Hand-over after the visit to a firm that machines parts on contract. Its people load lathes and mills by hand over two shifts. It wants a compact six-axis robot arm on a table between the machines. Others have asked for the same, and we expect to sell 600 a year.

**Work**
- Reach is 900 mm from the base's turning axis to the wrist centre.
- Payload is 8 kg with gripper, its centre up to 100 mm in front of the tool face. The tool face must take 240 N straight down (8 kg lifted at 2 g).
- The base turns at least 200° each way, and makes a half turn with full load in 1 s.
- Repeatability is ±0.05 mm.

**Room**
- The forearm must enter a hatch 180 mm wide and 150 mm high, 250 mm deep.
- From the last bending joint to the tool face: 90 mm at most.
- Across the arm: 280 mm at most.
- Mass: 60 kg at most. A crane sets it on the table.

**Fixed interfaces**
- Table: four M12 on a 160 mm square round a 180 mm opening, through which all cables leave downwards.
- Tool face: 12 H7 bore, four M5 on a 27 mm circle, one 4 H7 pin hole.
- Our present controller cabinet: 200 V three-phase drives, 24 V.
- To the forearm: two 6 mm air lines, 15 signal wires, Ethernet and a force sensor line.

**Conditions**
- Indoors, IP40.
- In a power cut the arm must hold its load. Afterwards it must still know its position, with no batteries to replace.

A longer version may follow and should share most parts. Factory cost should be about €9,000 without the controller.

We machine, turn, grind, cut and bend sheet, weld and assemble in house. Foundries, forges, moulders, extruders, gear makers and platers are within a day's drive.

The designer's answer:

**What full stretch asks of the joints**

I divide the reach first: J2 stands 100 mm ahead of J1, the upper arm is 400, and the wrist centre lies 400 along the forearm and 30 above J3. Stretched out, that is 100 + 400 + 401 = 901 mm. The tool face is 80 mm further.

J2 carries the worst load. The payload's centre is 0.98 m away: 8 × 9.81 × 0.98 = 77 N m. For the links I estimate 12.5 kg at 0.2 m, 3.5 at 0.4, 4.5 at 0.65 and 2 at 0.84, another 83 N m. So J2 must hold 160 N m. For the 240 N case, 240 × 0.88 = 211 N m, the links' weight adds 83 and their acceleration about 100, in all 394 N m.

Repeatability picks the gearing. One arc minute of backlash in a planetary gearbox moves the tool by 980 × 0.00029 = 0.28 mm, over five times the tolerance. Strain wave reducers have practically none, so all six joints get one, with its own crossed roller bearing.

A 750 W servo rated at 3000 rpm gives 2.4 N m. Through a 40:48 belt and a 100:1 reducer at 70% efficiency that is 200 N m, and I rate J2 at 178 N m, 433 peak. At 300°/s its motor runs at 300 / 6 × 120 = 6000 rpm, its limit. J3 must hold 65 N m; 400 W through 100:1 is rated at 82. J4 and J5 must hold 14.9 N m with the load 100 mm out, against 16.6, from 100 W each. J6 is rated at 9.4 N m, which allows the load's centre 120 mm off its axis.

J1 has no weight to lift, only inertia, which I estimate at 16 kg m². Its peak of 675 N m gives 42 rad/s², so a half turn at 294°/s takes 180 / 294 + 0.12 = 0.73 s, or 0.98 s at a third of that acceleration, which leaves room for the drive's own inertia. A 1000 W motor through 120:1 gives that torque.

**Keeping it narrow**

The simplest J2 has its motor in line with the reducer. The reducer's outer face lies 91 mm from the middle; a motor 112 long with 26 of plate and brake would end at 229. With 121 on the other side the arm would be 350 wide, against 280 allowed. So the motor lies beside its reducer, across the shoulder, and a toothed belt joins them at 150 mm centres. The shoulder is then 242 mm over its covers. J1, J3 and J4 follow the same scheme.

At the wrist the 90 mm limit decides. With J6's motor in line, tool flange 9, reducer 23, plate and brake 20 and motor 64 make 116 mm before J5's axis has any room. I put both wrist motors across the forearm, 122 mm behind the wrist centre, one above the other and facing opposite ways. J5 is driven by its belt directly, J6 by a belt, a cross shaft and a pair of mitre gears. The price is that J6 turns when J5 does; the controller must subtract it. Each side of the forearm then needs the same cover turned over, so one mould makes both.

**Cables that turn with the arm**

An outside hose would snag in the hatch and wind round the base at 200° each way. The harness therefore runs inside: through a 40 mm sleeve in J1, hollow trunnions of 50 mm at J2 and 42 mm at J3, and a 22.5 mm sleeve in J4. This makes J1 and J4 hollow-shaft reducers. At J2 and J3 the belt takes the far cheek and the harness the near one, so neither crosses the other. Slack in the forearm extension feeds J4's twist.

All the arm's own leads begin in two sockets inside the base. The controller's cables pass two glands in a plate of their own, so they come off with their plugs while the user lines' plate stays.

**Castings and covers at 600 a year**

The links are hollow boxes with bearing seats on several sides. Die casting would need ten dies, most of them large, and its steel cores cannot form the closed rooms that carry cables and motors. Sand casting in A356 does that with cheap patterns, and the cost aim settles it. The price is 1° of draft, 2 mm of stock on machined faces and walls of mostly 5 to 8 mm. Strength is no issue at the upper arm's waist: 108 by 98 round an 80 mm core, it sees 400,000 × 54 / 4,700,000 = about 5 MPa, and A356 stands some 50 in fatigue. The fork's cheeks and the screw seats must still be worked out. The sections are there for stiffness.

I split the upper arm into drum, extension and fork, and give the forearm an extension too. One long casting would save two seams, but a longer arm would then need a new pattern for the whole casting. A dowel and a diamond pin locate the seams.

The moulded covers are ABS, 2 to 2.5 mm thick. Five moulds make seven covers, because the shoulder's pair is also one moulding. Flat covers, motor plates and brackets are laser-cut sheet, with no tooling. Caps, trunnions and pulleys are turned, and in each cap the bearing and seal seats share a chucking.

**Joints in detail**

J2's output needs 433 / 0.026 = 16.7 kN of grip on its 52 mm screw circle. Eight M8 of class 12.9, at about 27 kN each and a friction of 0.15, give 32 kN. Two pins back them up, and a 3 mm steel ring spreads the heads' load on the aluminium.

Every motor unit is built on the bench: plate, brake, drive boss, pulley. It drops in whole, and its plate slides 1.5 mm either way in slots to tension the belt. The spring-applied brakes hold 4 × 120 = 480 N m at J2 and 2 × 100 = 200 at J3, about three times the load. Absolute encoders without batteries keep the position. Motors, brakes, belts, bearings and seals are bought. J2's, J3's and J6's reducers are catalogue gear sets in slimmer housings that their supplier makes for us.

**Building and servicing it**

Assembly goes upwards. The J1 reducer is bolted under the shoulder, and both go on the base. The drum slides between the cheeks, and the J2 reducer enters from the far side and its trunnion from the near side. The extension and fork are joined first, because their screws go up from inside. Elbow, forearm and wrist set follow, then harness and covers. Belts are reached by taking off covers. The mitre gears are regreased through a way under a small plate on the wrist. Two M8 threads in the shoulder take eyebolts.

**Check against the brief**

- Reach: met, 901 mm.
- 8 kg, centre 100 mm out: met on the ratings, J2 160 of 178 N m, J3 65 of 82, J4 and J5 14.9 of 16.6.
- 240 N at the tool face: torque met by estimate, J2 394 of 433 N m, J3 163 of 178, J5 22 of 30. The links' masses must still be worked out from the model; if they are over a fifth higher, J2's drive must grow. Strength is open until the fork's cheeks and the screw seats are worked out.
- Base swing: met, ±240°. Half turn: 0.73 to 0.98 s by estimate, to be tested.
- Repeatability and IP40: to be tested.
- Two shifts: the life of reducers, bearings and harness must still be worked out for the working cycle.
- Hatch: met, 148 of 180 wide and about 129 of 150 high. Last joint to tool face: met, 80 mm. Width: met, 242 mm.
- Mass: met, 53 of 60 kg. Crane: open. The eyebolts' threads lie below J2, so the arm could tip over; a pose with its centre of mass beneath them must be found, or the threads moved up.
- Table, tool face and user lines: met as given. Controller: 200 V and 24 V as given, but its drives must be checked against these motors and encoders.
- Power cut: met on the brakes' torque, as long as no belt breaks; the encoders keep the position without batteries.
- Longer version: open. New extensions would share most of the rest, but J2 and J3 have little torque to spare and must be worked out again.
- Cost: not costed yet against the €9,000; I need quotes before release. Sand castings, shared moulds and untooled sheet serve it; the special reducer housings work against it.

Weak spots:
- With the load's centre 100 mm out, J5's peak of 30 N m allows a lift at only about 1 g. At 2 g it would need 240 × 0.18 = 43 N m for the load alone, and J3 163 + 24 = 187 of its 178. Larger drives would widen the arm, so before release I ask the buyer whether 1 g is enough that far out.
- The brakes sit on the motor side of the belts, so a broken belt frees its joint, and J2 to J6 could drop arm or load on someone. Before release the belt maker must confirm strength and life at the peak torques, and the manual must say when to change the belts and keep people from under arm and load unless both are propped.
- Only J2's rear end has a fixed stop. The controller's safety-rated limits guard the others. Threads for J1, J2 and J3 take stop screws, which aren't in the model yet and are to come loose in the box for users who want a narrower range: with both of J1's fitted, the base would turn only about 124° each way, against the 200° asked.

design.py (build123d, millimetres) builds the pieces and their assembly, and ends with product, the parts list, where each made piece names the folder of its shop programs. Its other words: bodies: what moves as one, the first standing still; joins: how the copies of a body hold; joints: a tree, each at 0 in the pose drawn; couples: gears, screws, belts and cables; cables: drawn only; order: each copy with the way it comes from, and how far; show: about six seconds of the product at work; stands: false if it is held, hung or bolted down; mounted: what a wall, door or bench holds; yearly: how many are made in a year; spec: the ratings, loads, sizes and flows of such a product; drives: what moves each axis; tools: tool points with their payload. Part 1 of 5:

FILE: design.py
"""Compact six-axis robot arm, 900 mm reach, 8 kg payload, cables leaving under the foot."""
import math
from collections import namedtuple
from functools import cache

from build123d import *


# ---------------------------------------------------------------- kinds of feature
UP, DOWN, FAR, NEAR, REAR, FRONT = (0, 0, 1), (0, 0, -1), (0, 1, 0), (0, -1, 0), (1, 0, 0), (-1, 0, 0)
SIDES = (-1, 1)
UNDER_FACE = (Align.CENTER, Align.CENTER, Align.MAX)
Bolts = namedtuple("Bolts", "places d length grip")  # places lie on the tapped face, z toward the heads
Bore = namedtuple("Bore", "seat steps")  # steps: (diameter, depth under the seat)
Flat = namedtuple("Flat", "seat outline height")  # a milled face or pocket; the seat is its floor


def seat(at, way, x=None):
    return Plane(origin=at, z_dir=way, x_dir=x or (FAR if abs(way[0]) > 0.9 else REAR))


def side_seat(x, y, z):
    return seat((x, y, z), FAR if y > 0 else NEAR)


def polar(radius, angle, centre=(0, 0)):
    return centre[0] + radius * math.cos(math.radians(angle)), centre[1] + radius * math.sin(math.radians(angle))


def ring(pcd, count, start=0):
    return [polar(pcd / 2, start + 360 * k / count) for k in range(count)]


def grid(xs, ys):
    return [(x, y) for x in xs for y in ys]


def both(size):
    return -size, size


def on(plane, spots):
    return [plane.location * Pos(x, y) for x, y in spots]


def beside(y, spots):
    return [side_seat(x, y, z).location for x, z in spots]


def rect(x0, x1, y0, y1, r=3):
    """Outlines are circles (x, y, r) joined by their tangents, anticlockwise; a hollow curve has a negative r."""
    return [(x0 + r, y0 + r, r), (x1 - r, y0 + r, r), (x1 - r, y1 - r, r), (x0 + r, y1 - r, r)]


def corners(*points):
    """The outline of a polygon (x, y, corner radius)."""
    circles = []
    for a, b, c in zip(points[-1:] + points[:-1], points, points[1:] + points[:1]):
        back, ahead = (Vector(p[0] - b[0], p[1] - b[1]).normalized() for p in (a, c))
        centre = Vector(b[:2]) + (back + ahead) * (b[2] / back.cross(ahead).length)
        circles.append((centre.X, centre.Y, math.copysign(b[2], ahead.cross(back).Z)))
    return circles


def belt_centres(length, pitch, teeth):
    small, large = (z * pitch / math.pi for z in teeth)
    free = length - math.pi * (small + large) / 2
    return (free + math.sqrt(free ** 2 - 2 * (large - small) ** 2)) / 4


# ---------------------------------------------------------------- axes
J2_AHEAD, J2_HEIGHT, UPPER_ARM, ELBOW_OFFSET, FOREARM, FLANGE_OUT = 100, 472, 400, 30, 400, 80
LEAN = 10  # the seams of the upper arm lean back
J2_AT = (-J2_AHEAD, J2_HEIGHT)
FOOT = Pos(0, 0, 32)  # the mounting face; the glands hang under it
ARM = FOOT * Pos(-J2_AHEAD, 0, J2_HEIGHT) * Rot(0, LEAN, 0)
ELBOW = FOOT * Pos(-J2_AHEAD, 0, J2_HEIGHT + UPPER_ARM)
WRIST = ELBOW * Pos(-FOREARM, 0, ELBOW_OFFSET)


def lean(x, z, *more):
    """A place measured level and plumb from J2, in the leaning frame of the upper arm."""
    return *polar(math.hypot(x, z), math.degrees(math.atan2(z, x)) + LEAN), *more


# ---------------------------------------------------------------- shop allowances
DRAFT = math.tan(math.radians(1))
STOCK, LEAD_IN, SLIP, PRESS, SHEET, BRACKET_T = 2, 0.5, 0.04, 0.08, 2, 1.5
CLEARANCE = {3: 3.4, 4: 4.5, 5: 5.5, 6: 6.6, 8: 9, 10: 11}
PITCH = {3: 0.5, 4: 0.7, 5: 0.8, 6: 1, 8: 1.25, 10: 1.5, 12: 1.75}
CAP_HEAD = {3: (5.5, 2.5), 4: (7, 3), 5: (8.5, 4), 6: (10, 5), 8: (13, 6), 10: (16, 8)}  # ISO 4762: head, key
WASHER = {3: (3.2, 7, 0.5), 4: (4.3, 9, 0.8), 5: (5.3, 10, 1)}  # ISO 7089
COVER_WALL, COVER_SEAT, WELL, COVER_SCREW = 2.5, 3.5, 5.5, (4, 10)
WELL_COVE, BOSS_FLARE, DOME_COVE, FACET_COVE = 1, 4, 4, 2  # the covers' inside corners are round, with half the wall where no size is named

# ---------------------------------------------------------------- motor units: z = 0 on the motor's flange, shaft along +z
Drive = namedtuple("Drive", "side flange pilot pcd screw screws shaft flat plate brake_d brake_h brake_pcd brake_screw boss boss_screw "
                            "pitch teeth belt rim pulley_screw")
LARGE = Drive(80, 10, 70, 90, 6, 4, 19, 1, 6, 86, 20, 78, (4, 20), 32, (5, 6), 5, 40, 12, 1.5, (5, 10))  # J1, J2
MEDIUM = Drive(60, 10, 50, 70, 5, 4, 14, 1, 6, 68, 18, 59, (4, 16), 26, (5, 6), 5, 32, 10, 1.5, (5, 10))  # J3
SMALL = Drive(40, 6, 30, 46, 4, 2, 8, 0.5, 4, 44, 16, 37, (3, 12), 17, (4, 4), 3, 30, 6, 1, (4, 4))  # J4 to J6
Motor = namedtuple("Motor", "drive length encoder grams")
MOTOR = {1000: Motor(LARGE, 125, 28, 2800), 750: Motor(LARGE, 112, 28, 2300), 400: Motor(MEDIUM, 99, 23, 1200), 100: Motor(SMALL, 64, 17, 400)}
POWER_SOCKET, ENCODER_SOCKET = {80: (17, 14), 60: (13, 12), 40: (8, 10)}, (7, 6)  # by the motor's frame; size and key keep them apart
WATTS, MOTOR_TURN = {1: 1000, 2: 750, 3: 400, 4: 100, 5: 100, 6: 100}, {1: 180, 2: 90}
PAD_D, PAD_T = {4: 3, 5: 4}, 1  # a brass pad under a pulley's second set screw
BRAKE_GAP, BELT_PLAY, BOSS_FLAT, BOSS_DRIVE, SLOT_TRAVEL = 0.5, 1.3, 1.5, 7, 1.5
PITCH_LINE, BELT_BACK = {5: 0.57, 3: 0.38}, {5: 1.7, 3: 1.2}  # 5GT and 3GT toothed belts
FLANGE_PRESS = {5: 0.09, 3: 0.06}  # of a pulley's flanges, by its pitch
GT_GROOVE = {5: (1.52, 1.95, 0.42), 3: (0.87, 1.16, 0.25)}  # the round grooves for 5GT and 3GT belts: radius, depth, radius at the mouth
GT_FLANK, TOOTH_STOCK = 0.02, 0.4  # how far a groove's flanks open; what the turned blank has over the tips
INPUT_TEETH = {1: 60, 2: 48, 3: 40, 4: 48, 5: 30, 6: 30}
BELT_LENGTH = {1: 580, 2: 520, 3: 515, 4: 222, 5: 339, 6: 339}
DRIVE = {j: MOTOR[watts].drive for j, watts in WATTS.items()}
CENTRES = {j: belt_centres(BELT_LENGTH[j], d.pitch, (d.teeth, INPUT_TEETH[j])) for j, d in DRIVE.items()}
J1_SET_ANGLES, J4_SET_ANGLES = (0, 90), both(11.25)
Plate = namedtuple("Plate", "outline slots screw taps", defaults=[()])
LARGE_PLATE = Plate(corners((43, -43, 6), (43, 43, 6), (22, 59, 6), (-22, 59, 6), (-43, 43, 6), (-43, -43, 6), (-22, -59, 6), (22, -59, 6)),
                    [(-16, -51), (-16, 51), (2, -51), (16, 51)], (5, 16))  # the third slot lies clear of the J2 belt
J3_PLATE = Plate([(-28, -26, 6), (3, -41, 7), (30, -28, 6), (43, 0, 8), (30, 28, 6), (3, 41, 7), (-28, 26, 6)], [(3, -41), (43, 0), (3, 41)], (4, 20))
J4_PLATE = Plate(corners((-23, -37, 3), (9, -37, 3), (22, -22, 3), (22, 22, 3), (-23, 22, 3)), [(1, -30), (-15, -30)], (4, 12))
GUARD_X, GUARD_FOOT, GUARD_H, GUARD_HALF, GUARD_HOLES = 49, 13, 25, 12, grid(both(5), [-9])  # the forearm's cable guard
GUARD = seat((GUARD_X, 0, SMALL.plate), UP, NEAR)  # on a motor plate
GUARD_EARTH = seat((0, BRACKET_T, 15), FAR, DOWN)  # earth points lie on the face under the lug, x along its barrel
GUARD_BOLTS = Bolts(on(GUARD, GUARD_HOLES), 3, 5, BRACKET_T)
WRIST_PLATE = Plate([(-17, -17, 5), (17, -17, 5), (31, -15, -6), (41, -5, 4), (41, 5, 4), (31, 15, -6), (17, 17, 5), (-17, 17, 5), (-28, 0, 6.5)],
                    grid(both(28), [0]), (4, 12), [GUARD_BOLTS])


def pulley_foot(drive):
    return drive.plate + drive.brake_h + BRAKE_GAP


def tooth_width(drive):
    return drive.belt + BELT_PLAY


def pulley_width(drive):
    return tooth_width(drive) + 2 * drive.rim


def belt_level(drive):
    return pulley_foot(drive) + pulley_width(drive) / 2


def tip_radius(pitch, teeth):
    return round(teeth * pitch / math.pi / 2 - PITCH_LINE[pitch], 2)


def set_angles(teeth):
    """Two set screws, about a quarter turn apart, each in the middle of a tooth."""
    return [360 * (k + 0.5) / teeth for k in (0, teeth // 4)]


def tooth_outline(pitch, teeth):
    """A GT pulley: for each tooth of the belt a round groove between two rounded corners."""
    (groove_r, depth, corner_r), tip = GT_GROOVE[pitch], tip_radius(pitch, teeth)
    middle, corner, apart = tip - depth + groove_r, tip - corner_r, groove_r + corner_r + GT_FLANK
    half = math.degrees(math.acos((middle ** 2 + corner ** 2 - apart ** 2) / (2 * middle * corner)))
    return [(*polar(radius, 360 * k / teeth + turn), r) for k in range(teeth)
            for radius, turn, r in ((corner, -half, corner_r), (middle, 0, -groove_r), (corner, half, corner_r))]


def clamp_bolts(face, plate, drive):
    return Bolts(on(face, plate.slots), *plate.screw, drive.plate + WASHER[plate.screw[0]][2])


# ---------------------------------------------------------------- strain wave reducers, bearings and seals
# Hat type: z = 0 on the flexspline's flange, the circular spline ends at z = length. Circles are (pitch circle, count, screw, first angle).
Hat = namedtuple("Hat", "od ring outer spline_d length inner wave wave_h recess pilot", defaults=[2, 0])
J1_HAT = Hat(170, 38, (158, 12, 6, 15), 135, 50, (122, 16, 6, 11.25), 100, 16)  # size 40
J4_HAT = Hat(90, 18, (83, 12, 3, 15), 70, 28, (62, 16, 3, 11.25), 50, 8)  # size 20
J5_HAT = Hat(80, 12, (74, 8, 3, 22.5), 60, 18, (54, 8, 3, 22.5), 43, 6, 5, 46)  # flat size 17, with a ground pilot bore in front of its teeth
# Cup type: z = 0 under the circular spline's flange, the output face lies at z = -depth.
# These are catalogue gear sets that their supplier builds into bearing housings for this arm, slimmer than his stock units.
Cup = namedtuple("Cup", "od flange outer body depth output inner hub wave pilot")
J2_CUP = Cup(120, 10, (108, 12, 5, 15), 96, 46, 74, (52, 8, 8, 22.5), 14, 80, 86)  # high-torque size 32 with the long cup
J3_CUP = Cup(92, 10, (83, 12, 4, 15), 74, 32, 56, (40, 8, 6, 22.5), 11, 61, 67)  # high-torque size 25 with the long cup
J6_CUP = Cup(60, 6, (54, 8, 3, 0), 60, 17, 38, (31, 4, 3, 0), 8, 43, 48)  # flat size 17
CUP_RECESS = 2  # depth of the pilot bore behind the teeth
BEARING = {"6812": (60, 78, 10), "6810": (50, 65, 7), "6808": (40, 52, 7), "6806": (30, 42, 7), "6805": (25, 37, 7), "6902": (15, 28, 7),
           "6900": (10, 22, 6), "698": (8, 19, 6), "MR148": (8, 14, 4)}
# Only the inner rings are pressed (k5), each on its loose shaft; the outer rings slide into their seats (H7), so no force crosses the balls.
# The outer ring that locates a shaft is bonded with medium-strength retaining compound; the other floats. The bearings of the fast shafts have C3 clearance.
# J4's shaft needs no bond: it lies between two shoulders, under a wave washer whose 100 N outweigh the wave generator's thrust (86 N at peak torque).
SEAT = {name: (bore + (0.01 if bore > 15 else 0.005), outside + 0.02, width) for name, (bore, outside, width) in BEARING.items()}
FLOAT = 0.5  # between a floating ring and the floor of its seat
WAVE_WASHER, WAVE_WASHER_FREE = (37, 41.5, 1.5), 2.5  # bore, outside and height as fitted; its height when free
SHIM = (8.1, 10, 1)  # closes a gear or pulley on the inner ring of its bearing
EARTH_STUD, LUG_T, LUG_L, LUG_BARREL, CLINCH_HOLE = (4, 8), 0.8, 17, 4.5, 4.2
J1_SEAL, CAP_SEAL, J4_SEAL, WRIST_SEAL = (60, 72, 6), (15, 24, 5), (30, 38, 4), (10, 16, 4)  # radial lip seals, all on hardened, plunge-ground tracks
O_RING = {"J1": (144, 2), "J1 spline": (107, 1.5), "J2": (92, 1.5), "J3": (70, 1.5), "J4": (73, 1.5), "J4 spline": (54, 1),
          "J5": (43, 1.5), "J6": (45, 1.5), "Grease cover": (12, 1.5)}
GROOVE_DEPTH, GROOVE_WIDTH = 0.8, 4 / 3  # of an O-ring's groove, in cords
CAP_RIM, CAP_HUB, INPUT_FLAT = 3, 13.5, 1


def circle_spots(circle):
    return ring(circle[0], circle[1], circle[3])


def circle_bolts(plane, circle, length, grip):
    return Bolts(on(plane, circle_spots(circle)), circle[2], length, grip)


# ---------------------------------------------------------------- base
COLUMN_R, COLUMN_FOOT_R, COLUMN_KNEE, BASE_TOP, BASE_WALL = 91.5, 88, 171, 250, 8
BOX_HALF, BOX_REAR, BOX_BOTTOM, BOX_TOP, BOX_STEP, BOX_ROOF = 89, 217, 9.5, 233, 115, 247
FOOT_HALF, FOOT_REAR, FOOT_H, FOOT_SEAT, DATUM, DATUM_HALF = 95, 97, 19, 16, 100, 50
FOOT_HOLES, FOOT_HOLE = grid(both(80), both(80)), 13  # four M12 on a 160 square
WAIST_HALF, RECESS_MOUTH, RECESS_FLOOR = 66, (117, 130), (90, 90)  # room for a key on the rear foot bolts
STRIP_X, STRIP_Z, STRIP_R, STRIP_T, STRIP_SEAT = (-30, 50), 150, 11.5, 5, 92
PORT_AT, PORT_HALF, PORT_FACE, PORT_D = (-5, 183), 19, 94, 20
DECK_TOP, DECK_UNDER, J1_LEDGE, BASE_MOUTH, CONNECTOR_DEPTH = 207, 192, 139, 152, 5
J1_FACE = seat((0, 0, BASE_TOP + 4), DOWN)
J1_SPLINE = J1_FACE.origin.Z - J1_HAT.length
J1_MOTOR, J1_LUG_HALF = seat((CENTRES[1], 0, J1_LEDGE), UP), 9
J1_SEATS = Bore(seat((0, 0, BASE_TOP), UP), [(J1_HAT.od + 3, BASE_TOP - DECK_TOP), (J1_HAT.spline_d, BASE_TOP - J1_SPLINE), (SEAT["6812"][1], 56 + FLOAT),
                                             (J1_SEAL[1], 63), (66, 68)])
CONNECTOR_RECESS = Bore(seat((0, 0, 0), DOWN), [(174, CONNECTOR_DEPTH), (BASE_MOUTH, 17)])
PORT = Bore(side_seat(PORT_AT[0], PORT_FACE, PORT_AT[1] - 4), [(PORT_D, 15)])
FOOT_FACE = Flat(seat((0, 0, 0), DOWN), rect(-130, 130, -130, 130), 6)
BOX_UNDERSIDE = Flat(seat((0, 0, BOX_BOTTOM), DOWN), rect(FOOT_REAR + 1.5, 250, -120, 120), 5)
COLUMN_FACE = Flat(seat((0, 0, BASE_TOP), UP), rect(-125, 125, -125, 125), 6)
BOX_TOP_FACE = Flat(seat((0, 0, BOX_TOP), UP), rect(BOX_STEP + 1.5, 250, -120, 120), 8)
BOX_REAR_FACE = Flat(seat((BOX_REAR, 0, 0), REAR), rect(-120, 120, -25, 270), 6)
J1_LEDGES = Flat(J1_MOTOR, rect(-40, 42, -68, 68, 10), 4)
FRONT_DATUM = Flat(seat((-DATUM, 0, 0), FRONT), rect(-85, 85, -55, 35), 5)
SIDE_DATUM = Flat(side_seat(0, DATUM, 0), rect(-85, 85, -55, 35), 5)
PORT_PAD = Flat(side_seat(PORT_AT[0], PORT_FACE, PORT_AT[1]), rect(-25, 25, -25, 21, 8), 8)
STRIP = [(x, 0, STRIP_R) for x in STRIP_X]
STRIP_POCKETS = [Flat(side_seat(0, s * STRIP_SEAT, STRIP_Z), [(x, y, r + 0.5) for x, y, r in STRIP], 6) for s in SIDES]
FOOT_SEATS = [Flat(side_seat(0, s * 67, 0), rect(x0, x1, *sorted((-s * FOOT_SEAT, -s * 28)), 5), 32) for s in SIDES for x0, x1 in ((-106, -64), (64, 98))]
TOP_COVER_BOLTS = Bolts(on(BOX_TOP_FACE.seat, grid((122, 203), both(78))), 4, 8, SHEET)
REAR_PLATE_BOLTS = Bolts(on(BOX_REAR_FACE.seat, grid(both(70), (15, 227)) + grid(both(77), (63, 133))), 4, 8, SHEET)
BOTTOM_COVER_BOLTS = Bolts(on(BOX_UNDERSIDE.seat, grid((105, 203), both(61))), 4, 8, SHEET)
CONNECTOR_PLATE = seat((0, 0, CONNECTOR_DEPTH), DOWN)
CONNECTOR_BOLTS = Bolts(on(CONNECTOR_PLATE, ring(163, 6, 30)), 4, 8, SHEET)
PORT_BOLTS = Bolts(on(PORT_PAD.seat, grid(both(12), both(12))), 3, 6, SHEET)
STRIP_BOLTS = Bolts([p for s in SIDES for p in beside(s * STRIP_SEAT, grid(STRIP_X, [STRIP_Z]))], 5, 12, STRIP_T)
J1_SPLINE_BOLTS = circle_bolts(J1_FACE.offset(J1_HAT.length), J1_HAT.inner, 25, J1_SPLINE - DECK_UNDER)
J1_SPOT_FACE = (14, 1.5)
STOP_RADIUS, STOP_SPOT_FACE = 103, (20, 3)  # a cap screw in either M12 thread in the roof meets the shoulder's lug
J1_STOPS = Bolts(on(seat((0, 0, BOX_ROOF - 1), UP), [polar(STOP_RADIUS, angle) for angle in both(45)]), 12, 12, 0)
J1_CLAMPS = clamp_bolts(J1_MOTOR, LARGE_PLATE, LARGE)
# Under the foot, (x, y): the glands of the controller's cables on the gland plate, and the user lines on the connector plate beside it
POWER_GLAND, SIGNAL_GLAND, AIR_INLETS, USER_INLET, LAN_INLET, FORCE_INLET = (52, 0), (13, -38), grid((-10, 25), [50]), (-42, 5), (-42, -30), (-2, 12)
PANEL_SEAM, PANEL_GAP, PANEL_CORNER = (-30, 8), 0.4, 3  # the seam between the two plates: the way that it faces, and how far out it lies
POWER_CABLES = {1: 6.5, 2: 5.5, 3: 5, 4: 4, 5: 4, 6: 4}  # thin-walled ETFE cores in a braided sleeve, without a jacket
EARTH_WIRE, PANEL_EARTH = 2.7, seat((-35, 35, 0), DOWN, FAR)  # on the connector plate's inner face
POWER_GLAND_SIZE, SIGNAL_GLAND_SIZE = (25, 32, 35), (20, 27, 25)  # thread, across flats, height
PANEL_WINDOW, DSUB_PITCH, SOCKET_THREAD, AIR_THREAD = (20.5, 13.2), 25, 10, 12  # the window takes a D-sub of shell size E (20.5 x 11.4), or an RJ45 jack
PANEL_FLANGE, JACK_POST, GASKET_T = (31, 15, 2), 6.5, 1
DSUB_BODY, RJ45_BODY, RJ45_MOUTH = (19.3, 10.7, 9), (16, 12.6, 15), (11.9, 6.9, 14)  # IEC 60807 and IEC 60603-7
# A bracket on two posts anchors the harness under J1, and carries the two sockets in which all of the arm's leads begin.
# The controller's cables come off with their plugs and the gland plate: each plug goes straight down through that plate's opening.
Trunk = namedtuple("Trunk", "cable gland turn length width pitch hood")  # each plug stands over its gland; pitch: of its two locking screws
POWER_TRUNK = Trunk(16, POWER_GLAND, 90, 64, 34, 73, 45)  # industrial inserts of size 10 B, 42 poles and earth
SIGNAL_TRUNK = Trunk(9, SIGNAL_GLAND, 0, 25, 15, 33.3, 38)  # IEC 60807 shell size A, 26 poles
TRUNKS, TRUNK_H, TRUNK_EAR, PLUG_EAR, EAR_R, TRUNK_NOSE, TRUNK_PLAY, CLAMP_WALL = (POWER_TRUNK, SIGNAL_TRUNK), 16.5, 12, 4, 4, 8, 0.25, 3
POSTS, POST_L, POST_AF, BRIDGE_TIES = [(8, -66), (-34, 56)], 80, 8, grid([-14], both(15))
BRIDGE = seat((0, 0, CONNECTOR_DEPTH + POST_L), UP)
PRONG = [(58, 43, 3), (58, POWER_TRUNK.length / 2 + TRUNK_PLAY, 1), (POWER_GLAND[0] - POWER_TRUNK.width / 2 - TRUNK_PLAY, POWER_TRUNK.length / 2 + TRUNK_PLAY, 1)]
BRIDGE_OUTLINE = [(*POSTS[0], 8), *corners((*POSTS[0], 8), *((x, -y, r) for x, y, r in PRONG), *PRONG[::-1], (*POSTS[1], 8))[1:-1], (*POSTS[1], 8), (-16, -16, 8)]
POST_BOLTS, BRIDGE_BOLTS = Bolts(on(CONNECTOR_PLATE, [(x, -y) for x, y in POSTS]), 4, 8, SHEET), Bolts(on(BRIDGE, POSTS), 4, 8, BRACKET_T)


def trunk_place(trunk):
    return BRIDGE.location * Pos(trunk.gland[0], -trunk.gland[1]) * Rot(0, 0, trunk.turn)


def trunk_ears(trunk):
    return grid(both(trunk.pitch / 2), [0])


def locking_bolts(trunk):
    return Bolts(on(seat((0, 0, -TRUNK_EAR), DOWN), trunk_ears(trunk)), 3, 10, PLUG_EAR)


SOCKET_BOLTS = Bolts([trunk_place(t) * place for t in TRUNKS for place in on(Plane.XY, trunk_ears(t))], 3, 6, BRACKET_T)
TRUNK_BOLTS = locking_bolts(POWER_TRUNK)._replace(places=[trunk_place(t) * place for t in TRUNKS for place in locking_bolts(t).places])

# ---------------------------------------------------------------- shoulder
TURRET_R, TURRET_FOOT, TURRET_KNEE, TURRET_FLOOR, LUG_OUT = 92, BASE_TOP + 1, 326, 270, 106
CHEEK_R, CHEEK_SLANT, CHEEK_WAIST, WAIST_R, CHEEK_IN, CHEEK_OUT, CHEEK_COVER_H = 75, 35, 62, 60, 71, 98, 23
CHEEK_SCREW, BACK_FACE, BACK_FOOT, BARREL_TOP = 68, 50, 274, 411
J2_LEDGE, J2_SEAT, TRAY_FLOOR, SLEEVE_TOP = 72.5, 81, 83, 274
J2_MOTOR_AT = polar(CENTRES[2], CHEEK_SLANT - 90, J2_AT)
CHEEK_MID = polar(CENTRES[2] / 2, CHEEK_SLANT - 90, J2_AT)
CHEEK = [(*J2_AT, CHEEK_R), (*polar(-CHEEK_WAIST - WAIST_R, CHEEK_SLANT, CHEEK_MID), -WAIST_R),
         (*J2_MOTOR_AT, CHEEK_R), (*polar(CHEEK_WAIST + WAIST_R, CHEEK_SLANT, CHEEK_MID), -WAIST_R)]
CHEEK_SCREWS = [(*polar(CHEEK_SCREW, CHEEK_SLANT + turn, centre), CHEEK_SLANT + turn) for centre in (J2_AT, J2_MOTOR_AT) for turn in (0, 180)]
J2_MOTOR = seat((J2_MOTOR_AT[0], J2_LEDGE, J2_MOTOR_AT[1]), FAR, UP)
J2_FACE, J2_TRUNNION = (side_seat(J2_AT[0], s * J2_SEAT, J2_AT[1]) for s in (1, -1))
Trunnion = namedtuple("Trunnion", "od flange circle pilot pilot_h bearing shoulder bore")
J2_PIN = Trunnion(104, 7, (92, 6, 5, 0), 80, 11, "6812", 13, 50)
J3_PIN = Trunnion(86, 6, (77, 6, 4, 0), 68, 12, "6810", 15, 42)
J1_SLEEVE_D, J1_SLEEVE_BORE, J1_SLEEVE_FOOT = 44, 40, 160
TURRET_FACE = Flat(seat((0, 0, TURRET_FOOT), DOWN), rect(-140, 125, -125, 125), 6)
TURRET_SEATS = Bore(TURRET_FACE.seat, [(J1_HAT.od, 3), (SEAT["6812"][1], 13), (70, 15), (J1_SLEEVE_D, SLEEVE_TOP - TURRET_FOOT), (J1_SLEEVE_BORE, 29)])
CHEEK_FACES = [Flat(side_seat(CHEEK_MID[0], s * CHEEK_OUT, CHEEK_MID[1]), rect(-150, 150, -170, 170), 5) for s in SIDES]
J2_SEATS = [Bore(J2_TRUNNION.offset(CHEEK_OUT - J2_SEAT), [(J2_PIN.od + 2, CHEEK_OUT - J2_SEAT), (J2_PIN.pilot, 29)]),
            Bore(J2_FACE.offset(CHEEK_OUT - J2_SEAT), [(J2_CUP.od + 1, CHEEK_OUT - J2_SEAT), (J2_CUP.body, 29)])]
J2_LEAD, J3_LEAD = (-52, 0), (15, 47)  # ways for the brake leads, from the motor
J2_POCKET = Flat(J2_MOTOR, [(x, y, r + 2) for x, y, r in LARGE_PLATE.outline], CHEEK_OUT - J2_LEDGE)
BACK_SEAT = Flat(seat((BACK_FACE, 0, 0), REAR), rect(-CHEEK_IN + 0.5, CHEEK_IN - 0.5, BACK_FOOT + 1, 430, 6), 5)
CHEEK_BOLTS = Bolts([p for s in SIDES for p in beside(s * CHEEK_OUT, [c[:2] for c in CHEEK_SCREWS])], *COVER_SCREW, COVER_SEAT)
J1_RING_BOLTS = circle_bolts(J1_FACE, J1_HAT.outer, 50, J1_HAT.ring)
J2_RING_BOLTS = circle_bolts(J2_FACE, J2_CUP.outer, 22, J2_CUP.flange + CAP_RIM)
J2_PIN_BOLTS = circle_bolts(J2_TRUNNION, J2_PIN.circle, 16, J2_PIN.flange)
J2_CLAMPS = clamp_bolts(J2_MOTOR, LARGE_PLATE, LARGE)
BACK_SCREWS = [(-58, 337, 180), (58, 337, 0), (-24, 386, 90), (24, 386, 90)]
BACK_BOLTS = Bolts(on(BACK_SEAT.seat, [c[:2] for c in BACK_SCREWS]), 4, 12, 5)
BACK_ROWS = [(-STOCK - 1, 69.8, 275.5, 399), (18, 69, 276, 381), (44, 40, 277, 358)]  # height over the seat, half width, bottom, top
BACK_WALL, BACK_PAD, BACK_HOLE, BACK_BOSS = 4, (68.5, 297, 12), (4, 5), 60.5
BACK_RIM = Flat(seat((0, 335, 0), DOWN), rect(-105, 105, -100, 100), 6)
BACK_PADS = [Flat(seat((s * BACK_PAD[0], *BACK_PAD[1:]), (s, 0, 0)), [(x, 0, 5.5) for x in both(5)], 3) for s in SIDES]
BACK_HOLE_PLACES = [place for pad in BACK_PADS for place in on(pad.seat, [centre[:2] for centre in pad.outline])]
# Two M8 eyebolts lift the arm: DIN 580 (shank 13, collar 20) or JIS B 1168 (shank 15, collar 16), each on a spot-faced pad.
EYE_THREADS = Bolts(on(seat((8, 0, BARREL_TOP + 5), UP), grid([0], both(50))), 8, 15, 0)
EYE_SPOT_FACE, EYE_PAD_R, EYE_BOSS = (22, 1.5), 14, (9, 23)  # the boss inside: half its width, and its depth under the seat
BOARD_T, BOARD_LEGS = 1.6, 6
CONTROL_BOARD, CONTROL_SIZE, CONTROL_HOLES = seat((BACK_FACE, 20, 326), REAR), (50, 72), grid(both(20), both(31))
CONTROL_PLUGS = (-17.5, -1, 11.3, 21.5)  # along one edge: bus in, bus out, J3 and J2 encoders
CONTROL_BOLTS = Bolts(on(CONTROL_BOARD, CONTROL_HOLES), 3, 14, BOARD_LEGS + BOARD_T)
BRACKET_HALF, BRACKET_FOOT, BRACKET_H, BRACKET_GAP, BRACKET_HOLES = 30, 20, 31, 18, grid(both(25), [-14])
BRACKET_SILL, TIE_HOLES, TIE_HOLE = 6.5, grid(both(24), [19]), 5
BRACKET_NOTCH = rect(-BRACKET_GAP, BRACKET_GAP, BRACKET_SILL, BRACKET_H + 10, 6)
BRACKET_EARTH = seat((13, -12, BRACKET_T), UP, NEAR)
SHOULDER_BRACKET = Plane(side_seat(CHEEK_MID[0], -TRAY_FLOOR, CHEEK_MID[1]).location * Rot(0, 0, CHEEK_SLANT) * Pos(0, 12))
SHOULDER_BRACKET_BOLTS = Bolts(on(SHOULDER_BRACKET, BRACKET_HOLES), 4, 10, BRACKET_T)

# ---------------------------------------------------------------- upper arm, in its leaning frame: drum, extension, fork
DRUM_R, ARM_HALF, ARM_EDGE, ARM_FRONT, ARM_REAR, LOWER_SEAM, EXTENSION = 75, 69, 4, -40, 81, 83, 100
UPPER_SEAM = LOWER_SEAM + EXTENSION * math.cos(math.radians(LEAN))
ARM_MID = 6.5  # at the lower seam
WAIST_ROWS = [(95, 122, 138, 5), (103, 122, 122, 28), (114, 119, 106, 43), (132, 108, 98, 46), (148, 118, 106, 43), (158, 122, 122, 28),
              (165, 122, 138, 5)]  # height, depth, width, corner radius
BOLT_SEAT, BOLT_SPOTS, CORE_MID, CORE_R, TOP_FLANGE = 96, grid(both(42.5), both(50)), -2, 40, 13.5
DRUM = [(0, 0, DRUM_R), lean(ARM_REAR - 6, 100, 6), lean(ARM_FRONT + 6, 120, 6), lean(ARM_FRONT - 30, 86, -30)]
DRUM_FACE = Flat(seat((0, 0, LOWER_SEAM), UP), rect(-95, 105, -105, 105), 6)
EXTENSION_FACES = [Flat(seat((0, 0, LOWER_SEAM), DOWN), rect(-95, 105, -105, 105), 6), Flat(seat((0, 0, UPPER_SEAM), UP), rect(-110, 90, -105, 105), 6)]
FORK_FACE = Flat(seat((0, 0, UPPER_SEAM), DOWN), rect(-115, 95, -105, 105), 6)
J2_OUTPUT = J2_SEAT - J2_CUP.depth
DRUM_WEB, J2_RING_T, J3_RING_T = 12, 3, 1.5  # steel rings spread the output screws' load on the castings
DRUM_BARREL_R = 56  # the wall round the J2 reducer; the way for the harness begins above it
DRUM_SEATS = [Bore(side_seat(0, -ARM_HALF, 0), [(SEAT["6812"][1], 11 + FLOAT), (72, 20)]),
              Bore(side_seat(0, ARM_HALF, 0), [(J2_CUP.body + 4, ARM_HALF - J2_OUTPUT - 3), (J2_CUP.output, ARM_HALF - J2_OUTPUT)])]
DRUM_HUB = Flat(DRUM_SEATS[0].seat, [(0, 0, 58)], 3)
DRUM_SPOT = Flat(seat((0, J2_OUTPUT - DRUM_WEB, 0), NEAR), [(0, 0, 34)], 3)
J2_OUTPUT_BOLTS = circle_bolts(seat((0, J2_OUTPUT, 0), NEAR), J2_CUP.inner, 25, DRUM_WEB + J2_RING_T)
J2_DOWELS = on(seat((0, J2_OUTPUT, 0), FAR), ring(J2_CUP.inner[0], 2))
ARM_BOLTS = Bolts(on(DRUM_FACE.seat, BOLT_SPOTS), 10, 30, BOLT_SEAT - LOWER_SEAM)
BOLT_POCKETS = [Flat(side_seat(u, math.copysign(41, y), BOLT_SEAT + 13), rect(-12.5, 12.5, -13, 13, 4), 32) for u, y in BOLT_SPOTS]
FORK_BOLTS = Bolts(on(seat((CORE_MID, 0, UPPER_SEAM), DOWN), grid(both(28), [4]) + grid(both(17), [-25])), 8, 25, TOP_FLANGE)
EXTENSION_SPOT = Flat(seat((CORE_MID, 0, UPPER_SEAM - TOP_FLANGE), DOWN), [(0, 0, 38.5)], 3)
DOWEL, DOWEL_HOLE, LOWER_DOWELS, UPPER_DOWELS = (5, 12), (5, 7), grid((-47, 52), [0]), grid([CORE_MID], both(60))
DIAMOND_LAND, DIAMOND_RELIEF = 0.3, 30  # a diamond pin's lands as a share of its diameter, and the angle of its flats to the line through them
DIAMOND_NECK, DIAMOND_FIT = (0.5, 0.3), 0.01  # how much thinner its undercut is, and half its length; the shank (m6) is so far over size, the head (g6) under
DIAMOND_SHORT = 0.2  # its head ends so far short of the floor of the other hole, which shuts it in
ARM_WAY = rect(CORE_MID - 21, CORE_MID + 21, -47, -15, 14)  # for the harness
STOP_BOSS, STOP_BOSS_R = lean(67, 59), 9
STOP_SEAT = Flat(side_seat(STOP_BOSS[0], -ARM_HALF - 0.5, STOP_BOSS[1]), [(0, 0, STOP_BOSS_R + 2)], 3)
STOP_HOLE = Bolts([STOP_SEAT.seat.location], 8, 10, 0)
STOP_PAD, STOP_PAD_SIZE = seat((69.4, 0, 71), (math.cos(math.radians(5)), 0, math.sin(math.radians(5)))), (20, 5)
STOP_PAD_STUD = Bolts([STOP_PAD.location], 6, 8, 0)
FORK_R, FORK_LOW, FORK_IN, FORK_OUT, FORK_COVER_H = 60, (23, 246, 61), 60, 94, 20
J3_AT = lean(0, UPPER_ARM)
FORK_CHEEK = [(*J3_AT, FORK_R), lean(-188, 270, -150), lean(*FORK_LOW), lean(-36, 255, 120)]
FORK_SCREWS = [lean(-51, 392, 199), lean(51, 412, 22), lean(-31, 250, 190), lean(76, 265, 20)]
CROTCH = [lean(ARM_FRONT + 6, 150, 6), lean(ARM_REAR - 6, 130, 6), lean(ARM_REAR - 15, 249.5, 15), lean(ARM_FRONT + 49, 241, 49)]
SCOOP_R, SCOOP_TIP, SCOOP_SLOPE = 280, 197, 12
J3_FOLD, ROLL_R = 202, 68  # folded back so far, the forearm rolls within this radius; the cheeks are relieved for it
FOLDED = ARM.inverse() * ELBOW * Rot(0, J3_FOLD, 0) * ELBOW.inverse() * WRIST
J3_LEDGE, J3_SEAT, FORK_TRAY, J3_BELT_SLANT = 70, 71, 73, 18
J3_MOTOR_AT = polar(CENTRES[3], J3_BELT_SLANT - 90, J3_AT)
J3_MOTOR = seat((J3_MOTOR_AT[0], J3_LEDGE, J3_MOTOR_AT[1]), FAR, (J3_AT[0] - J3_MOTOR_AT[0], 0, J3_AT[1] - J3_MOTOR_AT[1]))
J3_FACE, J3_TRUNNION = (side_seat(J3_AT[0], s * J3_SEAT, J3_AT[1]) for s in (1, -1))
FORK_FACES = [Flat(side_seat(-45, s * FORK_OUT, 320), rect(-120, 120, -170, 170), 5) for s in SIDES]
J3_SEATS = [Bore(J3_TRUNNION.offset(FORK_OUT - J3_SEAT), [(J3_PIN.od + 2, FORK_OUT - J3_SEAT), (J3_PIN.pilot, 36)]),
            Bore(J3_FACE.offset(FORK_OUT - J3_SEAT), [(J3_CUP.od + 1, FORK_OUT - J3_SEAT), (J3_CUP.body, 36)])]
J3_POCKET = Flat(J3_MOTOR, [(x, y, r + 2) for x, y, r in J3_PLATE.outline], FORK_OUT - J3_LEDGE)
FORK_COVER_BOLTS = Bolts([p for s in SIDES for p in beside(s * FORK_OUT, [c[:2] for c in FORK_SCREWS])], *COVER_SCREW, COVER_SEAT)
J3_RING_BOLTS = circle_bolts(J3_FACE, J3_CUP.outer, 20, J3_CUP.flange + CAP_RIM)
J3_PIN_BOLTS = circle_bolts(J3_TRUNNION, J3_PIN.circle, 16, J3_PIN.flange)
J3_CLAMPS = clamp_bolts(J3_MOTOR, J3_PLATE, MEDIUM)
FORK_BRACKET = seat((lean(12, 330)[0], -FORK_TRAY, lean(12, 330)[1]), NEAR, (polar(1, J3_BELT_SLANT)[0], 0, polar(1, J3_BELT_SLANT)[1]))
FORK_BRACKET_BOLTS = Bolts(on(FORK_BRACKET, BRACKET_HOLES), 4, 10, BRACKET_T)

# ---------------------------------------------------------------- elbow, from J3
ARCH = (57, 58, 33)  # half width, half height, height of the crease
ELBOW_FRONT, ELBOW_WALL, BELLY_R, DOME_R, DOME_EDGE, SEAM_OUT, SEAM_TILT = -98, 5, 68, 99, 16, 60, 11.5
BELLY = [(0, 0, BELLY_R), (90, -45, 14), (70, 30, 14), (-70, -6, 14)]
SEAM_WAY = (math.cos(math.radians(SEAM_TILT)), 0, math.sin(math.radians(SEAM_TILT)))
SEAM = seat(Vector(SEAM_WAY) * SEAM_OUT, SEAM_WAY)
DOME_RIM = [(0, 0, 77), (-46.7, 48.2, 10), (-44.7, -61, 12), (44.7, -61, 12), (46.7, 48.2, 10)]
DOME_SCREWS = [(-46, 53, 150), (46, 53, 30), (-42, -62, 235), (42, -62, 305)]
LID = seat((0, 0, ELBOW_OFFSET + ARCH[1]), UP)
LID_X, LID_HALF, LID_T, LAMP_AT, LAMP_D = (-55, 36), 30, 1.5, (16, 10), 15
ARC_R, ARC_HALF, ARC_T, ARC_ENDS, ARC_SCREWS, ARC_HOLE = 68, 7, 2.5, (126, 201), (138, 196), 6
J3_OUTPUT, ELBOW_WEB, J4_WALL, J4_LEDGE, J4_LEDGE_T = J3_SEAT - J3_CUP.depth, 8, -68, -23, 12
J4_FACE = seat((ELBOW_FRONT + 16, 0, ELBOW_OFFSET), FRONT, UP)
J4_MOTOR = seat((J4_LEDGE + SMALL.plate, 0, ELBOW_OFFSET - CENTRES[4]), FRONT, UP)
ELBOW_FACE = Flat(seat((ELBOW_FRONT, 0, ELBOW_OFFSET), FRONT), rect(-90, 90, -90, 90), 6)
SEAM_FACE = Flat(SEAM, rect(-90, 90, -110, 115), 6)
LID_FACE = Flat(LID, rect(-90, 70, -62, 62), 5)
J4_LEDGE_FACE = Flat(seat((J4_LEDGE, 0, 0), REAR), rect(-41, -12, -48, 0, 10), 100)
J4_SEATS = Bore(ELBOW_FACE.seat, [(J4_HAT.od, 16), (SEAT["6806"][1], 23), (J4_SEAL[1], 28), (34, 33)])
ELBOW_SEATS = [Bore(side_seat(0, -ARCH[0], 0), [(SEAT["6810"][1], 8 + FLOAT), (58, 15)]),
               Bore(side_seat(0, ARCH[0], 0), [(J3_CUP.body + 4, ARCH[0] - J3_OUTPUT - 3), (J3_CUP.output, ARCH[0] - J3_OUTPUT)])]
ELBOW_SPOT = Flat(seat((0, J3_OUTPUT - ELBOW_WEB, 0), NEAR), [(0, 0, 26.5)], 3)
J3_OUTPUT_BOLTS = circle_bolts(seat((0, J3_OUTPUT, 0), NEAR), J3_CUP.inner, 18, ELBOW_WEB + J3_RING_T)
J3_DOWELS = on(seat((0, J3_OUTPUT, 0), FAR), ring(J3_CUP.inner[0], 2))
J4_RING_BOLTS = circle_bolts(J4_FACE, J4_HAT.outer, 25, J4_HAT.ring)
J4_CLAMPS = clamp_bolts(seat((J4_LEDGE, 0, J4_MOTOR.origin.Z), REAR, UP), J4_PLATE._replace(slots=[(x, -y) for x, y in J4_PLATE.slots]), SMALL)
DOME_BOLTS = Bolts(on(SEAM, [c[:2] for c in DOME_SCREWS]), *COVER_SCREW, COVER_SEAT)
LID_BOLTS = Bolts(on(LID, grid((-46, -12, 28), both(25.5))), 3, 6, LID_T)
ARC_SEAT, ARC_SLOT, ARC_BOSS = 1.5 - ARCH[0], 16, 43  # the stop plate lies in a milled slot, 2 clear of the fork
ARC_BOLTS = Bolts(beside(ARC_SEAT, [polar(ARC_R, a) for a in ARC_SCREWS]), 3, 8, ARC_T)
ARC_STOP = Bolts(beside(ARC_SEAT, [polar(ARC_R, ARC_ENDS[0])]), ARC_HOLE, 6, 0)
GYRO_BOARD, GYRO_SIZE, GYRO_HOLES = seat((-29, 0, LID.origin.Z + LID_T - 8), DOWN), (40, 32), [(-16, -12), (16, 12)]
GYRO_PLUGS = [(-4.5, -11.5), (-8, 11.5), (4, 11.5), (7, -11.5), (15, -11.5)]  # bus, J4, J5 and J6 encoders, lamp
SADDLE_X, SADDLE_HALF, SADDLE_FOOT, SADDLE_EYE = 4, 17, 14, 27  # the elbow's cable bracket
SADDLE = seat((SADDLE_X, 0, LID.origin.Z), DOWN, FAR)
SADDLE_EARTH = seat((0, BRACKET_T, 22), FAR, FRONT)
SADDLE_BOLTS = Bolts(on(LID, grid([SADDLE_X - 9], both(7))), 3, 6, LID_T)
GYRO_BOLTS = Bolts(on(GYRO_BOARD, GYRO_HOLES), 3, 6, BOARD_T)

# ---------------------------------------------------------------- forearm and wrist, from the wrist centre
TUBE_REAR, TUBE_FRONT, TUBE_SCOOP = 301, 211, (240, 7, 48)  # scoop: where, how deep, radius
J4_FLANGE_D, J4_FLANGE_T, J4_HUB_T, HOLDER_D = 100, 14, 18, 52  # the flange's hub is as wide as the sleeve's holder
J4_SLEEVE_D, J4_SLEEVE_BORE, J4_SLEEVE_L, J4_COLLAR = 25, 22.5, 110, (27.5, 2)
J4_NOTCH, NOTCH_PLAY = 4, 0.25  # two notches in the sleeve's end, by which the holder keeps it from turning
J4_OUT = seat((FOREARM + J4_FACE.origin.X - J4_HAT.length, 0, 0), FRONT, UP)  # the circular spline's face
J4_FLANGE_FACE, J4_HUB_FACE, TUBE_WEB = J4_OUT.offset(J4_FLANGE_T), J4_OUT.offset(J4_HUB_T), 10
J4_SPLINE_BOLTS = circle_bolts(J4_OUT, J4_HAT.inner, 20, J4_FLANGE_T)
HOLDER_CIRCLE, SPACER_CIRCLE, TUBE_SPOTS = (44, 4, 3, 45), (40, 4, 3, 45), grid(both(40), both(16))
HOLDER_BOLTS = circle_bolts(J4_HUB_FACE, HOLDER_CIRCLE, 6, SHEET)
TUBE_BOLTS = Bolts(on(J4_FLANGE_FACE, TUBE_SPOTS), 6, 25, TUBE_WEB)
TUBE_FACES = [Flat(seat((TUBE_REAR, 0, 0), REAR), rect(-90, 90, -90, 90), 6), Flat(seat((TUBE_FRONT, 0, 0), FRONT), rect(-90, 90, -90, 90), 6)]
TUBE_SEATS = Bore(TUBE_FACES[0].seat, [(J4_FLANGE_D, TUBE_REAR - J4_FLANGE_FACE.origin.X), (70, 39)])
CLIP_SPOT_FACE = (9, 0.5)
CLIP_BOLTS = Bolts([seat((TUBE_REAR - 5.5, 0, CLIP_SPOT_FACE[1] - ARCH[1]), DOWN).location], 4, 6, 0)  # under the extension, a screw for a user's cable clip
TUBE_SCREW_SEAT = J4_FLANGE_FACE.origin.X - TUBE_WEB
TUBE_WAY = (11, TUBE_SCREW_SEAT - TUBE_FRONT)  # for each extension screw and its key, from the front face down to its seat
TUBE_WAYS = [place * Pos(0, 0, TUBE_WAY[1]) for place in on(J4_FLANGE_FACE.offset(TUBE_WEB), TUBE_SPOTS)]
TUBE_WINDOW = (38, 25)  # half width and half height; the forearm's face covers the window and the ways
FOREARM_WALL, FOREARM_WEB, FOREARM_DOWELS = 5, 14, grid([0], both(40))
FOREARM_BOLTS = Bolts(on(TUBE_FACES[1].seat, grid(both(27.5), both(36))), 6, 25, FOREARM_WEB)
FOREARM_SPOT_Y, FOREARM_TIES = 21, grid(both(30), [0])
FOREARM_SPOTS = [Flat(side_seat(TUBE_FRONT - FOREARM_WEB, s * FOREARM_SPOT_Y, z), rect(-12, 0, -10, 10, 4), 25) for s in SIDES for z in both(36)]  # under the screws' heads

NOSE_HALF, TAIL_HALF, STEP_X, TINE_IN, TINE_GAP, TINE_OUT, CROTCH_X = 48, 53, (88, 109), 33, 35, 42, 82
FOREARM_SCREWS = [(-42, 0, 180), (0, 42, 90), (0, -42, 270), (82, 42, 90), (82, -42, 270), (202, 45, 0, 90), (202, -45, 270, 360)]  # the rear wells are open round the corner
SHELL_H, SHELL_WALL, SHELL_END, BULGE_HALF = 13, 2, 209, 34
BULGE_ROWS = [(STEP_X[1], 31), (136, 32), (SHELL_END - 1, 20)]  # along, height over the rim
RAMP_ROWS, RAMP_TOP = [(18, 12.5), (50, 15), (80, 20.5), (STEP_X[1] + 3, 31)], 7
RAMP_COVE_FROM = 40  # where the ramp stands high enough for a round at its foot
USER_SOCKET = seat((STEP_X[1] + 22 * DRAFT, 26, 22), (-1, 0, DRAFT), FAR)  # in the forearm cover's frame
SOCKET_BOSS_R, SOCKET_TILT, SOCKET_FACE = 19, 20, (175, 51)
SOCKET_WAY = (-math.cos(math.radians(SOCKET_TILT)), 0, math.sin(math.radians(SOCKET_TILT)))
SOCKET_BOSS = seat((SOCKET_FACE[0], 0, SOCKET_FACE[1]), SOCKET_WAY)
SOCKET_CROWN = 0.4
FORCE_SOCKET = Bolts(on(SOCKET_BOSS.offset(SOCKET_CROWN), [(0, -9.5)]), SOCKET_THREAD, 6, 0)
BOSS_SCALLOPS = [Flat(seat((189, y, 59.5), UP), [(0, 0, 4.25)], 6) for y in both(14)]  # a spot face on each flank of the socket's boss
AIR_SEAT = Flat(seat((148, 0, TAIL_HALF - 0.5), UP), rect(-9, 9, -38, 38, 6), 3)
AIR_OUTLETS = Bolts(on(AIR_SEAT.seat, grid([0], both(30))), 6, 5, 0)
AIR_BARB = (4.6, 5)  # for 6 x 4 tube
WRIST_LEDGE, WRIST_MOTOR_Z = 22, 23
WRIST_MOTOR_X = math.sqrt(CENTRES[6] ** 2 - WRIST_MOTOR_Z ** 2)
J6_MOTOR, J5_MOTOR = (side_seat(WRIST_MOTOR_X, s * WRIST_LEDGE, s * WRIST_MOTOR_Z) for s in SIDES)
WRIST_LEDGES = [Flat(m, rect(-37, 38, -19, 19, 4), 24) for m in (J6_MOTOR, J5_MOTOR)]
WRIST_CLAMPS = Bolts([p for m in (J5_MOTOR, J6_MOTOR) for p in on(m, WRIST_PLATE.slots)], *clamp_bolts(J5_MOTOR, WRIST_PLATE, SMALL)[1:])
TINE_FACES = [Flat(side_seat(0, s * TINE_OUT, 0), rect(-80, 245, -90, 90), 5) for s in SIDES]
TINE_PADS = [Flat(seat((0, s * TINE_IN, 0), (0, -s, 0)), [(0, 0, 37)], 3) for s in SIDES]
FOREARM_FACE = Flat(seat((TUBE_FRONT, 0, 0), REAR), rect(-80, 80, -90, 90), 6)
J5_CAP_D, J5_CAP_T, J5_PILOT, GEAR_WAY, MITRE_BACK, J6_PIN_CIRCLE = 62, 5, J5_HAT.pilot, 23, 20, (31, 4, 3, 45)
# The J5 input shaft runs in a bearing on each side of its wave generator; a lip seal stands behind the bearing at each belt.
J5_SPIGOT, J5_CAP_BEARING, J5_GROOVE, J5_STUB, J6_PIN_BEARING = 8.5, -1.5, -7.5, 1, 3.5  # each along its piece
J5_HOLDER, HOLDER_PRESS = (30, 6, 3.5), 0.06  # outside, height, spigot
TINE_SEATS = [Bore(side_seat(0, -TINE_OUT, 0), [(SEAT["6808"][1], 11)]),
              Bore(side_seat(0, TINE_OUT, 0), [(J5_CAP_D + 1, J5_CAP_T), (J5_PILOT, 13)])]
SHELL_BOLTS = Bolts([p for s in SIDES for p in beside(s * TINE_OUT, [c[:2] for c in FOREARM_SCREWS])], *COVER_SCREW, COVER_SEAT)
WRIST_HALF, WRIST_R, WRIST_BLOCK, BLOCK_HALF, NOSE_R, NOSE_END = 32, 45.5, 40, 17, 33.5, 76.5
J5_FACE = side_seat(0, TINE_IN - J5_HAT.length, 0)
J5_RING_BOLTS = circle_bolts(J5_FACE, J5_HAT.outer, 20, J5_HAT.ring)
J5_SPLINE_BOLTS = circle_bolts(J5_FACE.offset(J5_HAT.length), J5_HAT.inner, 12, 6)
J5_SPLINE_HOLES = [place * Pos(0, 0, TINE_OUT - J5_CAP_T - TINE_IN) for place in J5_SPLINE_BOLTS.places]
TOOL_D, TOOL_T, TOOL_BORE, TOOL_PCD, TOOL_PIN = 39.5, 9, (12, 3), 27, (4, 4)
TOOL_THREADS = Bolts(on(Plane.XY.offset(TOOL_T), ring(TOOL_PCD, 4, 45)), 5, 8, 0)
TOOL_DOWEL, TOOL_DOWEL_HOLE, TOOL_DOWELS = (4, 8), (4, 4.5), grid(both(10), [0])  # a dowel and a diamond pin key the flange to the reducer
J5_CAP_SUNK, J6_PIN_SUNK, FRONT_RING_SUNK = 3, 4, 3.5
TOOL_SCREWS = [polar(J6_CUP.inner[0] / 2, a + turn) for a in (0, 180) for turn in both(14)]
CARTRIDGE_T, FRONT_RING_D, FRONT_RING_T, FRONT_SPIGOT = 3, 65, 8.5, 62.5
J6_FACE = seat((-FLANGE_OUT + TOOL_T + J6_CUP.depth, 0, 0), REAR, UP)
NOSE_FLOOR = -J6_FACE.origin.X - J6_CUP.flange - CARTRIDGE_T
J6_RING_SPOTS = [(x, y) for x, y in circle_spots(J6_CUP.outer) if abs(x) > 1]  # six of the eight: the J5 reducer lies behind the level pair
J6_RING_BOLTS = Bolts(on(seat((-NOSE_FLOOR, 0, 0), FRONT, UP), J6_RING_SPOTS), J6_CUP.outer[2], 35, 30)
TOOL_SEAT = seat((-FLANGE_OUT + TOOL_T, 0, 0), FRONT)
TOOL_BOLTS = Bolts(on(TOOL_SEAT, TOOL_SCREWS), 3, 10, TOOL_T - 4)
J6_TRUNNION = side_seat(0, -WRIST_HALF, 0)
J6_PIN_BOLTS = circle_bolts(J6_TRUNNION, J6_PIN_CIRCLE, 12, 6)
NOSE_FACE = Flat(seat((-NOSE_END, 0, 0), FRONT), rect(-65, 65, -65, 65), 5)
WRIST_PAD = Flat(J6_TRUNNION, [(0, 0, 34)], 3)
WRIST_SEATS = [Bore(J6_TRUNNION, [(GEAR_WAY, 10)]), Bore(side_seat(0, WRIST_HALF, 0), [(J5_HAT.od, WRIST_HALF - J5_FACE.origin.Y), (GEAR_WAY, 2 * WRIST_HALF + STOCK)]),
               Bore(NOSE_FACE.seat, [(FRONT_SPIGOT, 7), (J6_CUP.od, NOSE_END - NOSE_FLOOR), (GEAR_WAY, NOSE_END - 5)])]
WRIST_SOLE = Flat(seat((-27, 0, 0.5 + SHEET - WRIST_R), DOWN), rect(-22, 13, -28, 28, 6), 5)
GREASE_COVER, WRIST_BOLTS = (23, 27), Bolts(on(WRIST_SOLE.seat, grid(both(7), both(9))), 3, 8, SHEET)
# Under the cover, a slanted way leads past the bearing cartridge to the teeth of the mitre gears, for a grease gun's nozzle.
GREASE_SEAT = Flat(WRIST_SOLE.seat.offset(-GROOVE_DEPTH * O_RING["Grease cover"][1]), [(0, 0, O_RING["Grease cover"][0] / 2 + O_RING["Grease cover"][1])], 2)
GREASE_SLANT, GREASE_WAY, GREASE_SPOT_FACE = 28, (8, 43), (10, 7)  # the spot face lies square to the way, inside the O-ring
GREASE_MOUTH = GREASE_SEAT.seat.location * Rot(0, -GREASE_SLANT, 0) * Pos(0, 0, 4)
WRIST_DATUMS = [Flat(seat((1.5 - WRIST_BLOCK, 0, z), FRONT), rect(-12, 12, -6, 6, 5.5), 3) for z in both(41)]  # milled pads above and below the nose
MITRE_TEETH, MITRE_MODULE, MITRE_FACE, MITRE_HUB, MITRE_SCREW = 20, 1, 4, 16, 16


# ---------------------------------------------------------------- sketches and features
def outline(circles, grow=0):
    if len(circles) == 1:
        return Wire.make_circle(circles[0][2] + grow).moved(Pos(*circles[0][:2]))
    circles = [(x, y, r + grow) for x, y, r in circles]
    pairs = list(zip(circles, circles[1:] + circles[:1]))
    normals = [math.degrees(math.atan2(b[1] - a[1], b[0] - a[0]) - math.acos((a[2] - b[2]) / math.dist(a[:2], b[:2]))) for a, b in pairs]
    edges = []
    for k, (a, b) in enumerate(pairs):
        start, end = normals[k - 1], normals[k]
        sweep = (end - start) % 360 if a[2] > 0 else -((start - end) % 360)
        edges.append(Edge.make_three_point_arc(*(polar(a[2], start + sweep * f, a) for f in (0, 0.5, 1))))
        edges.append(Edge.make_line(polar(a[2], end, a), polar(b[2], end, b)))
    return Wire(edges)


def sketch(circles, plane=Plane.XY, grow=0):
    return plane * Face(outline(circles, grow))


def slab(circles, *levels, plane=Plane.XY):
    """A solid through an outline at levels (height, how much the outline has grown there)."""
    return Solid.make_loft([plane.offset(height) * outline(circles, grow) for height, grow in levels], ruled=True)


def across(circles, y0, y1, grow=0, taper=0):
    """A side outline (x, z) from y0 to y1."""
    return slab(circles, (-y0, grow), (-y1, grow - taper * abs(y1 - y0)), plane=Plane.XZ)


def drawn(circles, half, edge=0, grow=0):
    """A side outline with draft both ways from the parting at y = 0, and its two rims rounded."""
    rise = DRAFT * half / 2
    solid = slab(circles, (-half, grow - rise), (0, grow + rise), (half, grow - rise), plane=Plane.XZ)
    return solid.fillet(edge, [e for e in solid.edges() if abs(e.center().Y) > half - 0.01]) if edge else solid


def block(x0, x1, y0, y1, z0, z1):
    return Solid.make_box(x1 - x0, y1 - y0, z1 - z0, Plane((x0, y0, z0)))


def rod(radius, z0, z1, plane=Plane.XY):
    return Solid.make_cylinder(radius, z1 - z0, plane.offset(z0))


def turned(profile, plane=Plane.XY):
    """A profile (r, z) or (r, z, fillet radius), revolved about the plane's normal."""
    face = Face(Wire.make_polygon([(p[0], 0, p[1]) for p in profile]))
    for r, z, radius in (p for p in profile if len(p) == 3):
        face = face.fillet_2d(radius, [face.vertices().sort_by_distance((r, 0, z))[0]])
    return plane * Solid.revolve(face, 360, Axis.Z)


def stepped(outside, inside=(), lead=LEAD_IN):
    """The profile of a turned piece from lengths (diameter, from, to) of its outside and its bore, with a lead-in on every edge."""
    points = [(d / 2, z) for d, *ends in outside for z in ends]
    points += [(d / 2, z) for d, *ends in (inside or [(0, outside[0][1], outside[-1][2])]) for z in ends][::-1]
    profile = []
    for a, b, c in zip(points[-1:] + points[:-1], points, points[1:] + points[:1]):
        back, ahead = Vector(a) - Vector(b), Vector(c) - Vector(b)
        size = min(lead, math.floor(min(back.length, ahead.length) * 4) / 10)
        edge, (riser, tread) = b[0] > 0 and ahead.cross(back).Z > 0, sorted((back, ahead), key=lambda v: abs(v.Y))
        if edge and riser.length < 0.6:
            profile.append((b[0], b[1] + math.copysign(0.8, tread.Y)))  # a low step runs out as a taper
        else:
            profile += [(b[0] + v.normalized().X * size, b[1] + v.normalized().Y * size) for v in (back, ahead)] if edge and size >= 0.2 else [b]
    return profile


def cored(bore, through=True, steps=None):
    """What the core leaves of a bore: all of it but the machining stock."""
    profile, top = [(0, 6)], 6
    for k, (d, depth) in enumerate(bore.steps[:steps]):
        floor = -depth + (0 if through and k == len(bore.steps) - 1 else STOCK)
        profile, top = profile + [(d / 2 - STOCK, top), (d / 2 - STOCK, floor)], floor
    return turned(profile + [(0, top)], bore.seat)


def cut(*solids):
    add(list(solids), mode=Mode.SUBTRACT)


def mill(*flats):
    for flat in flats:
        extrude(sketch(flat.outline, flat.seat), flat.height, dir=flat.seat.z_dir, mode=Mode.SUBTRACT)


def bore_out(*bores):
    for bore in bores:
        profile, top = [(0, 0)], 0
        for d, depth in bore.steps:
            profile, top = profile + [(d / 2 + LEAD_IN, top), (d / 2, top - LEAD_IN), (d / 2, -depth)], -depth
        cut(turned(profile + [(0, top)], bore.seat))


def drill(places, d, depth):
    with Locations(*places):
        Cylinder(d / 2, depth, align=UNDER_FACE, mode=Mode.SUBTRACT)


def tap_depth(bolts):
    return math.ceil(bolts.length - bolts.grip + 1.5 * PITCH[bolts.d])


def tap(*patterns, depth=None):
    for bolts in patterns:
        drill(bolts.places, bolts.d, depth or tap_depth(bolts))


def heads(bolts):
    return [place * Pos(0, 0, bolts.grip) for place in bolts.places]


def clear(bolts, sunk=0):
    """Clearance holes for a pattern of screws, with counterbores so deep for their heads."""
    drill(heads(bolts), CLEARANCE[bolts.d], bolts.grip)
    if sunk:
        drill([place * Pos(0, 0, sunk) for place in heads(bolts)], CAP_HEAD[bolts.d][0] + (1 if bolts.d > 3 else 0.5), sunk)


def local(bolts, plane):
    """A pattern of screws, seen from the piece that stands on that plane."""
    return bolts._replace(places=[plane.location.inverse() * place for place in bolts.places])


def notches(screws, z0, z1, grow=0, slope=2 * DRAFT, flare=2):
    """Screw wells (x, y, ways out) that are open to a cover's edge."""
    return [slab([(x, y, WELL), *((*polar(30, way, (x, y)), WELL + flare) for way in ways)], (z0, grow), (z1, grow + slope * (z1 - z0))) for x, y, *ways in screws]
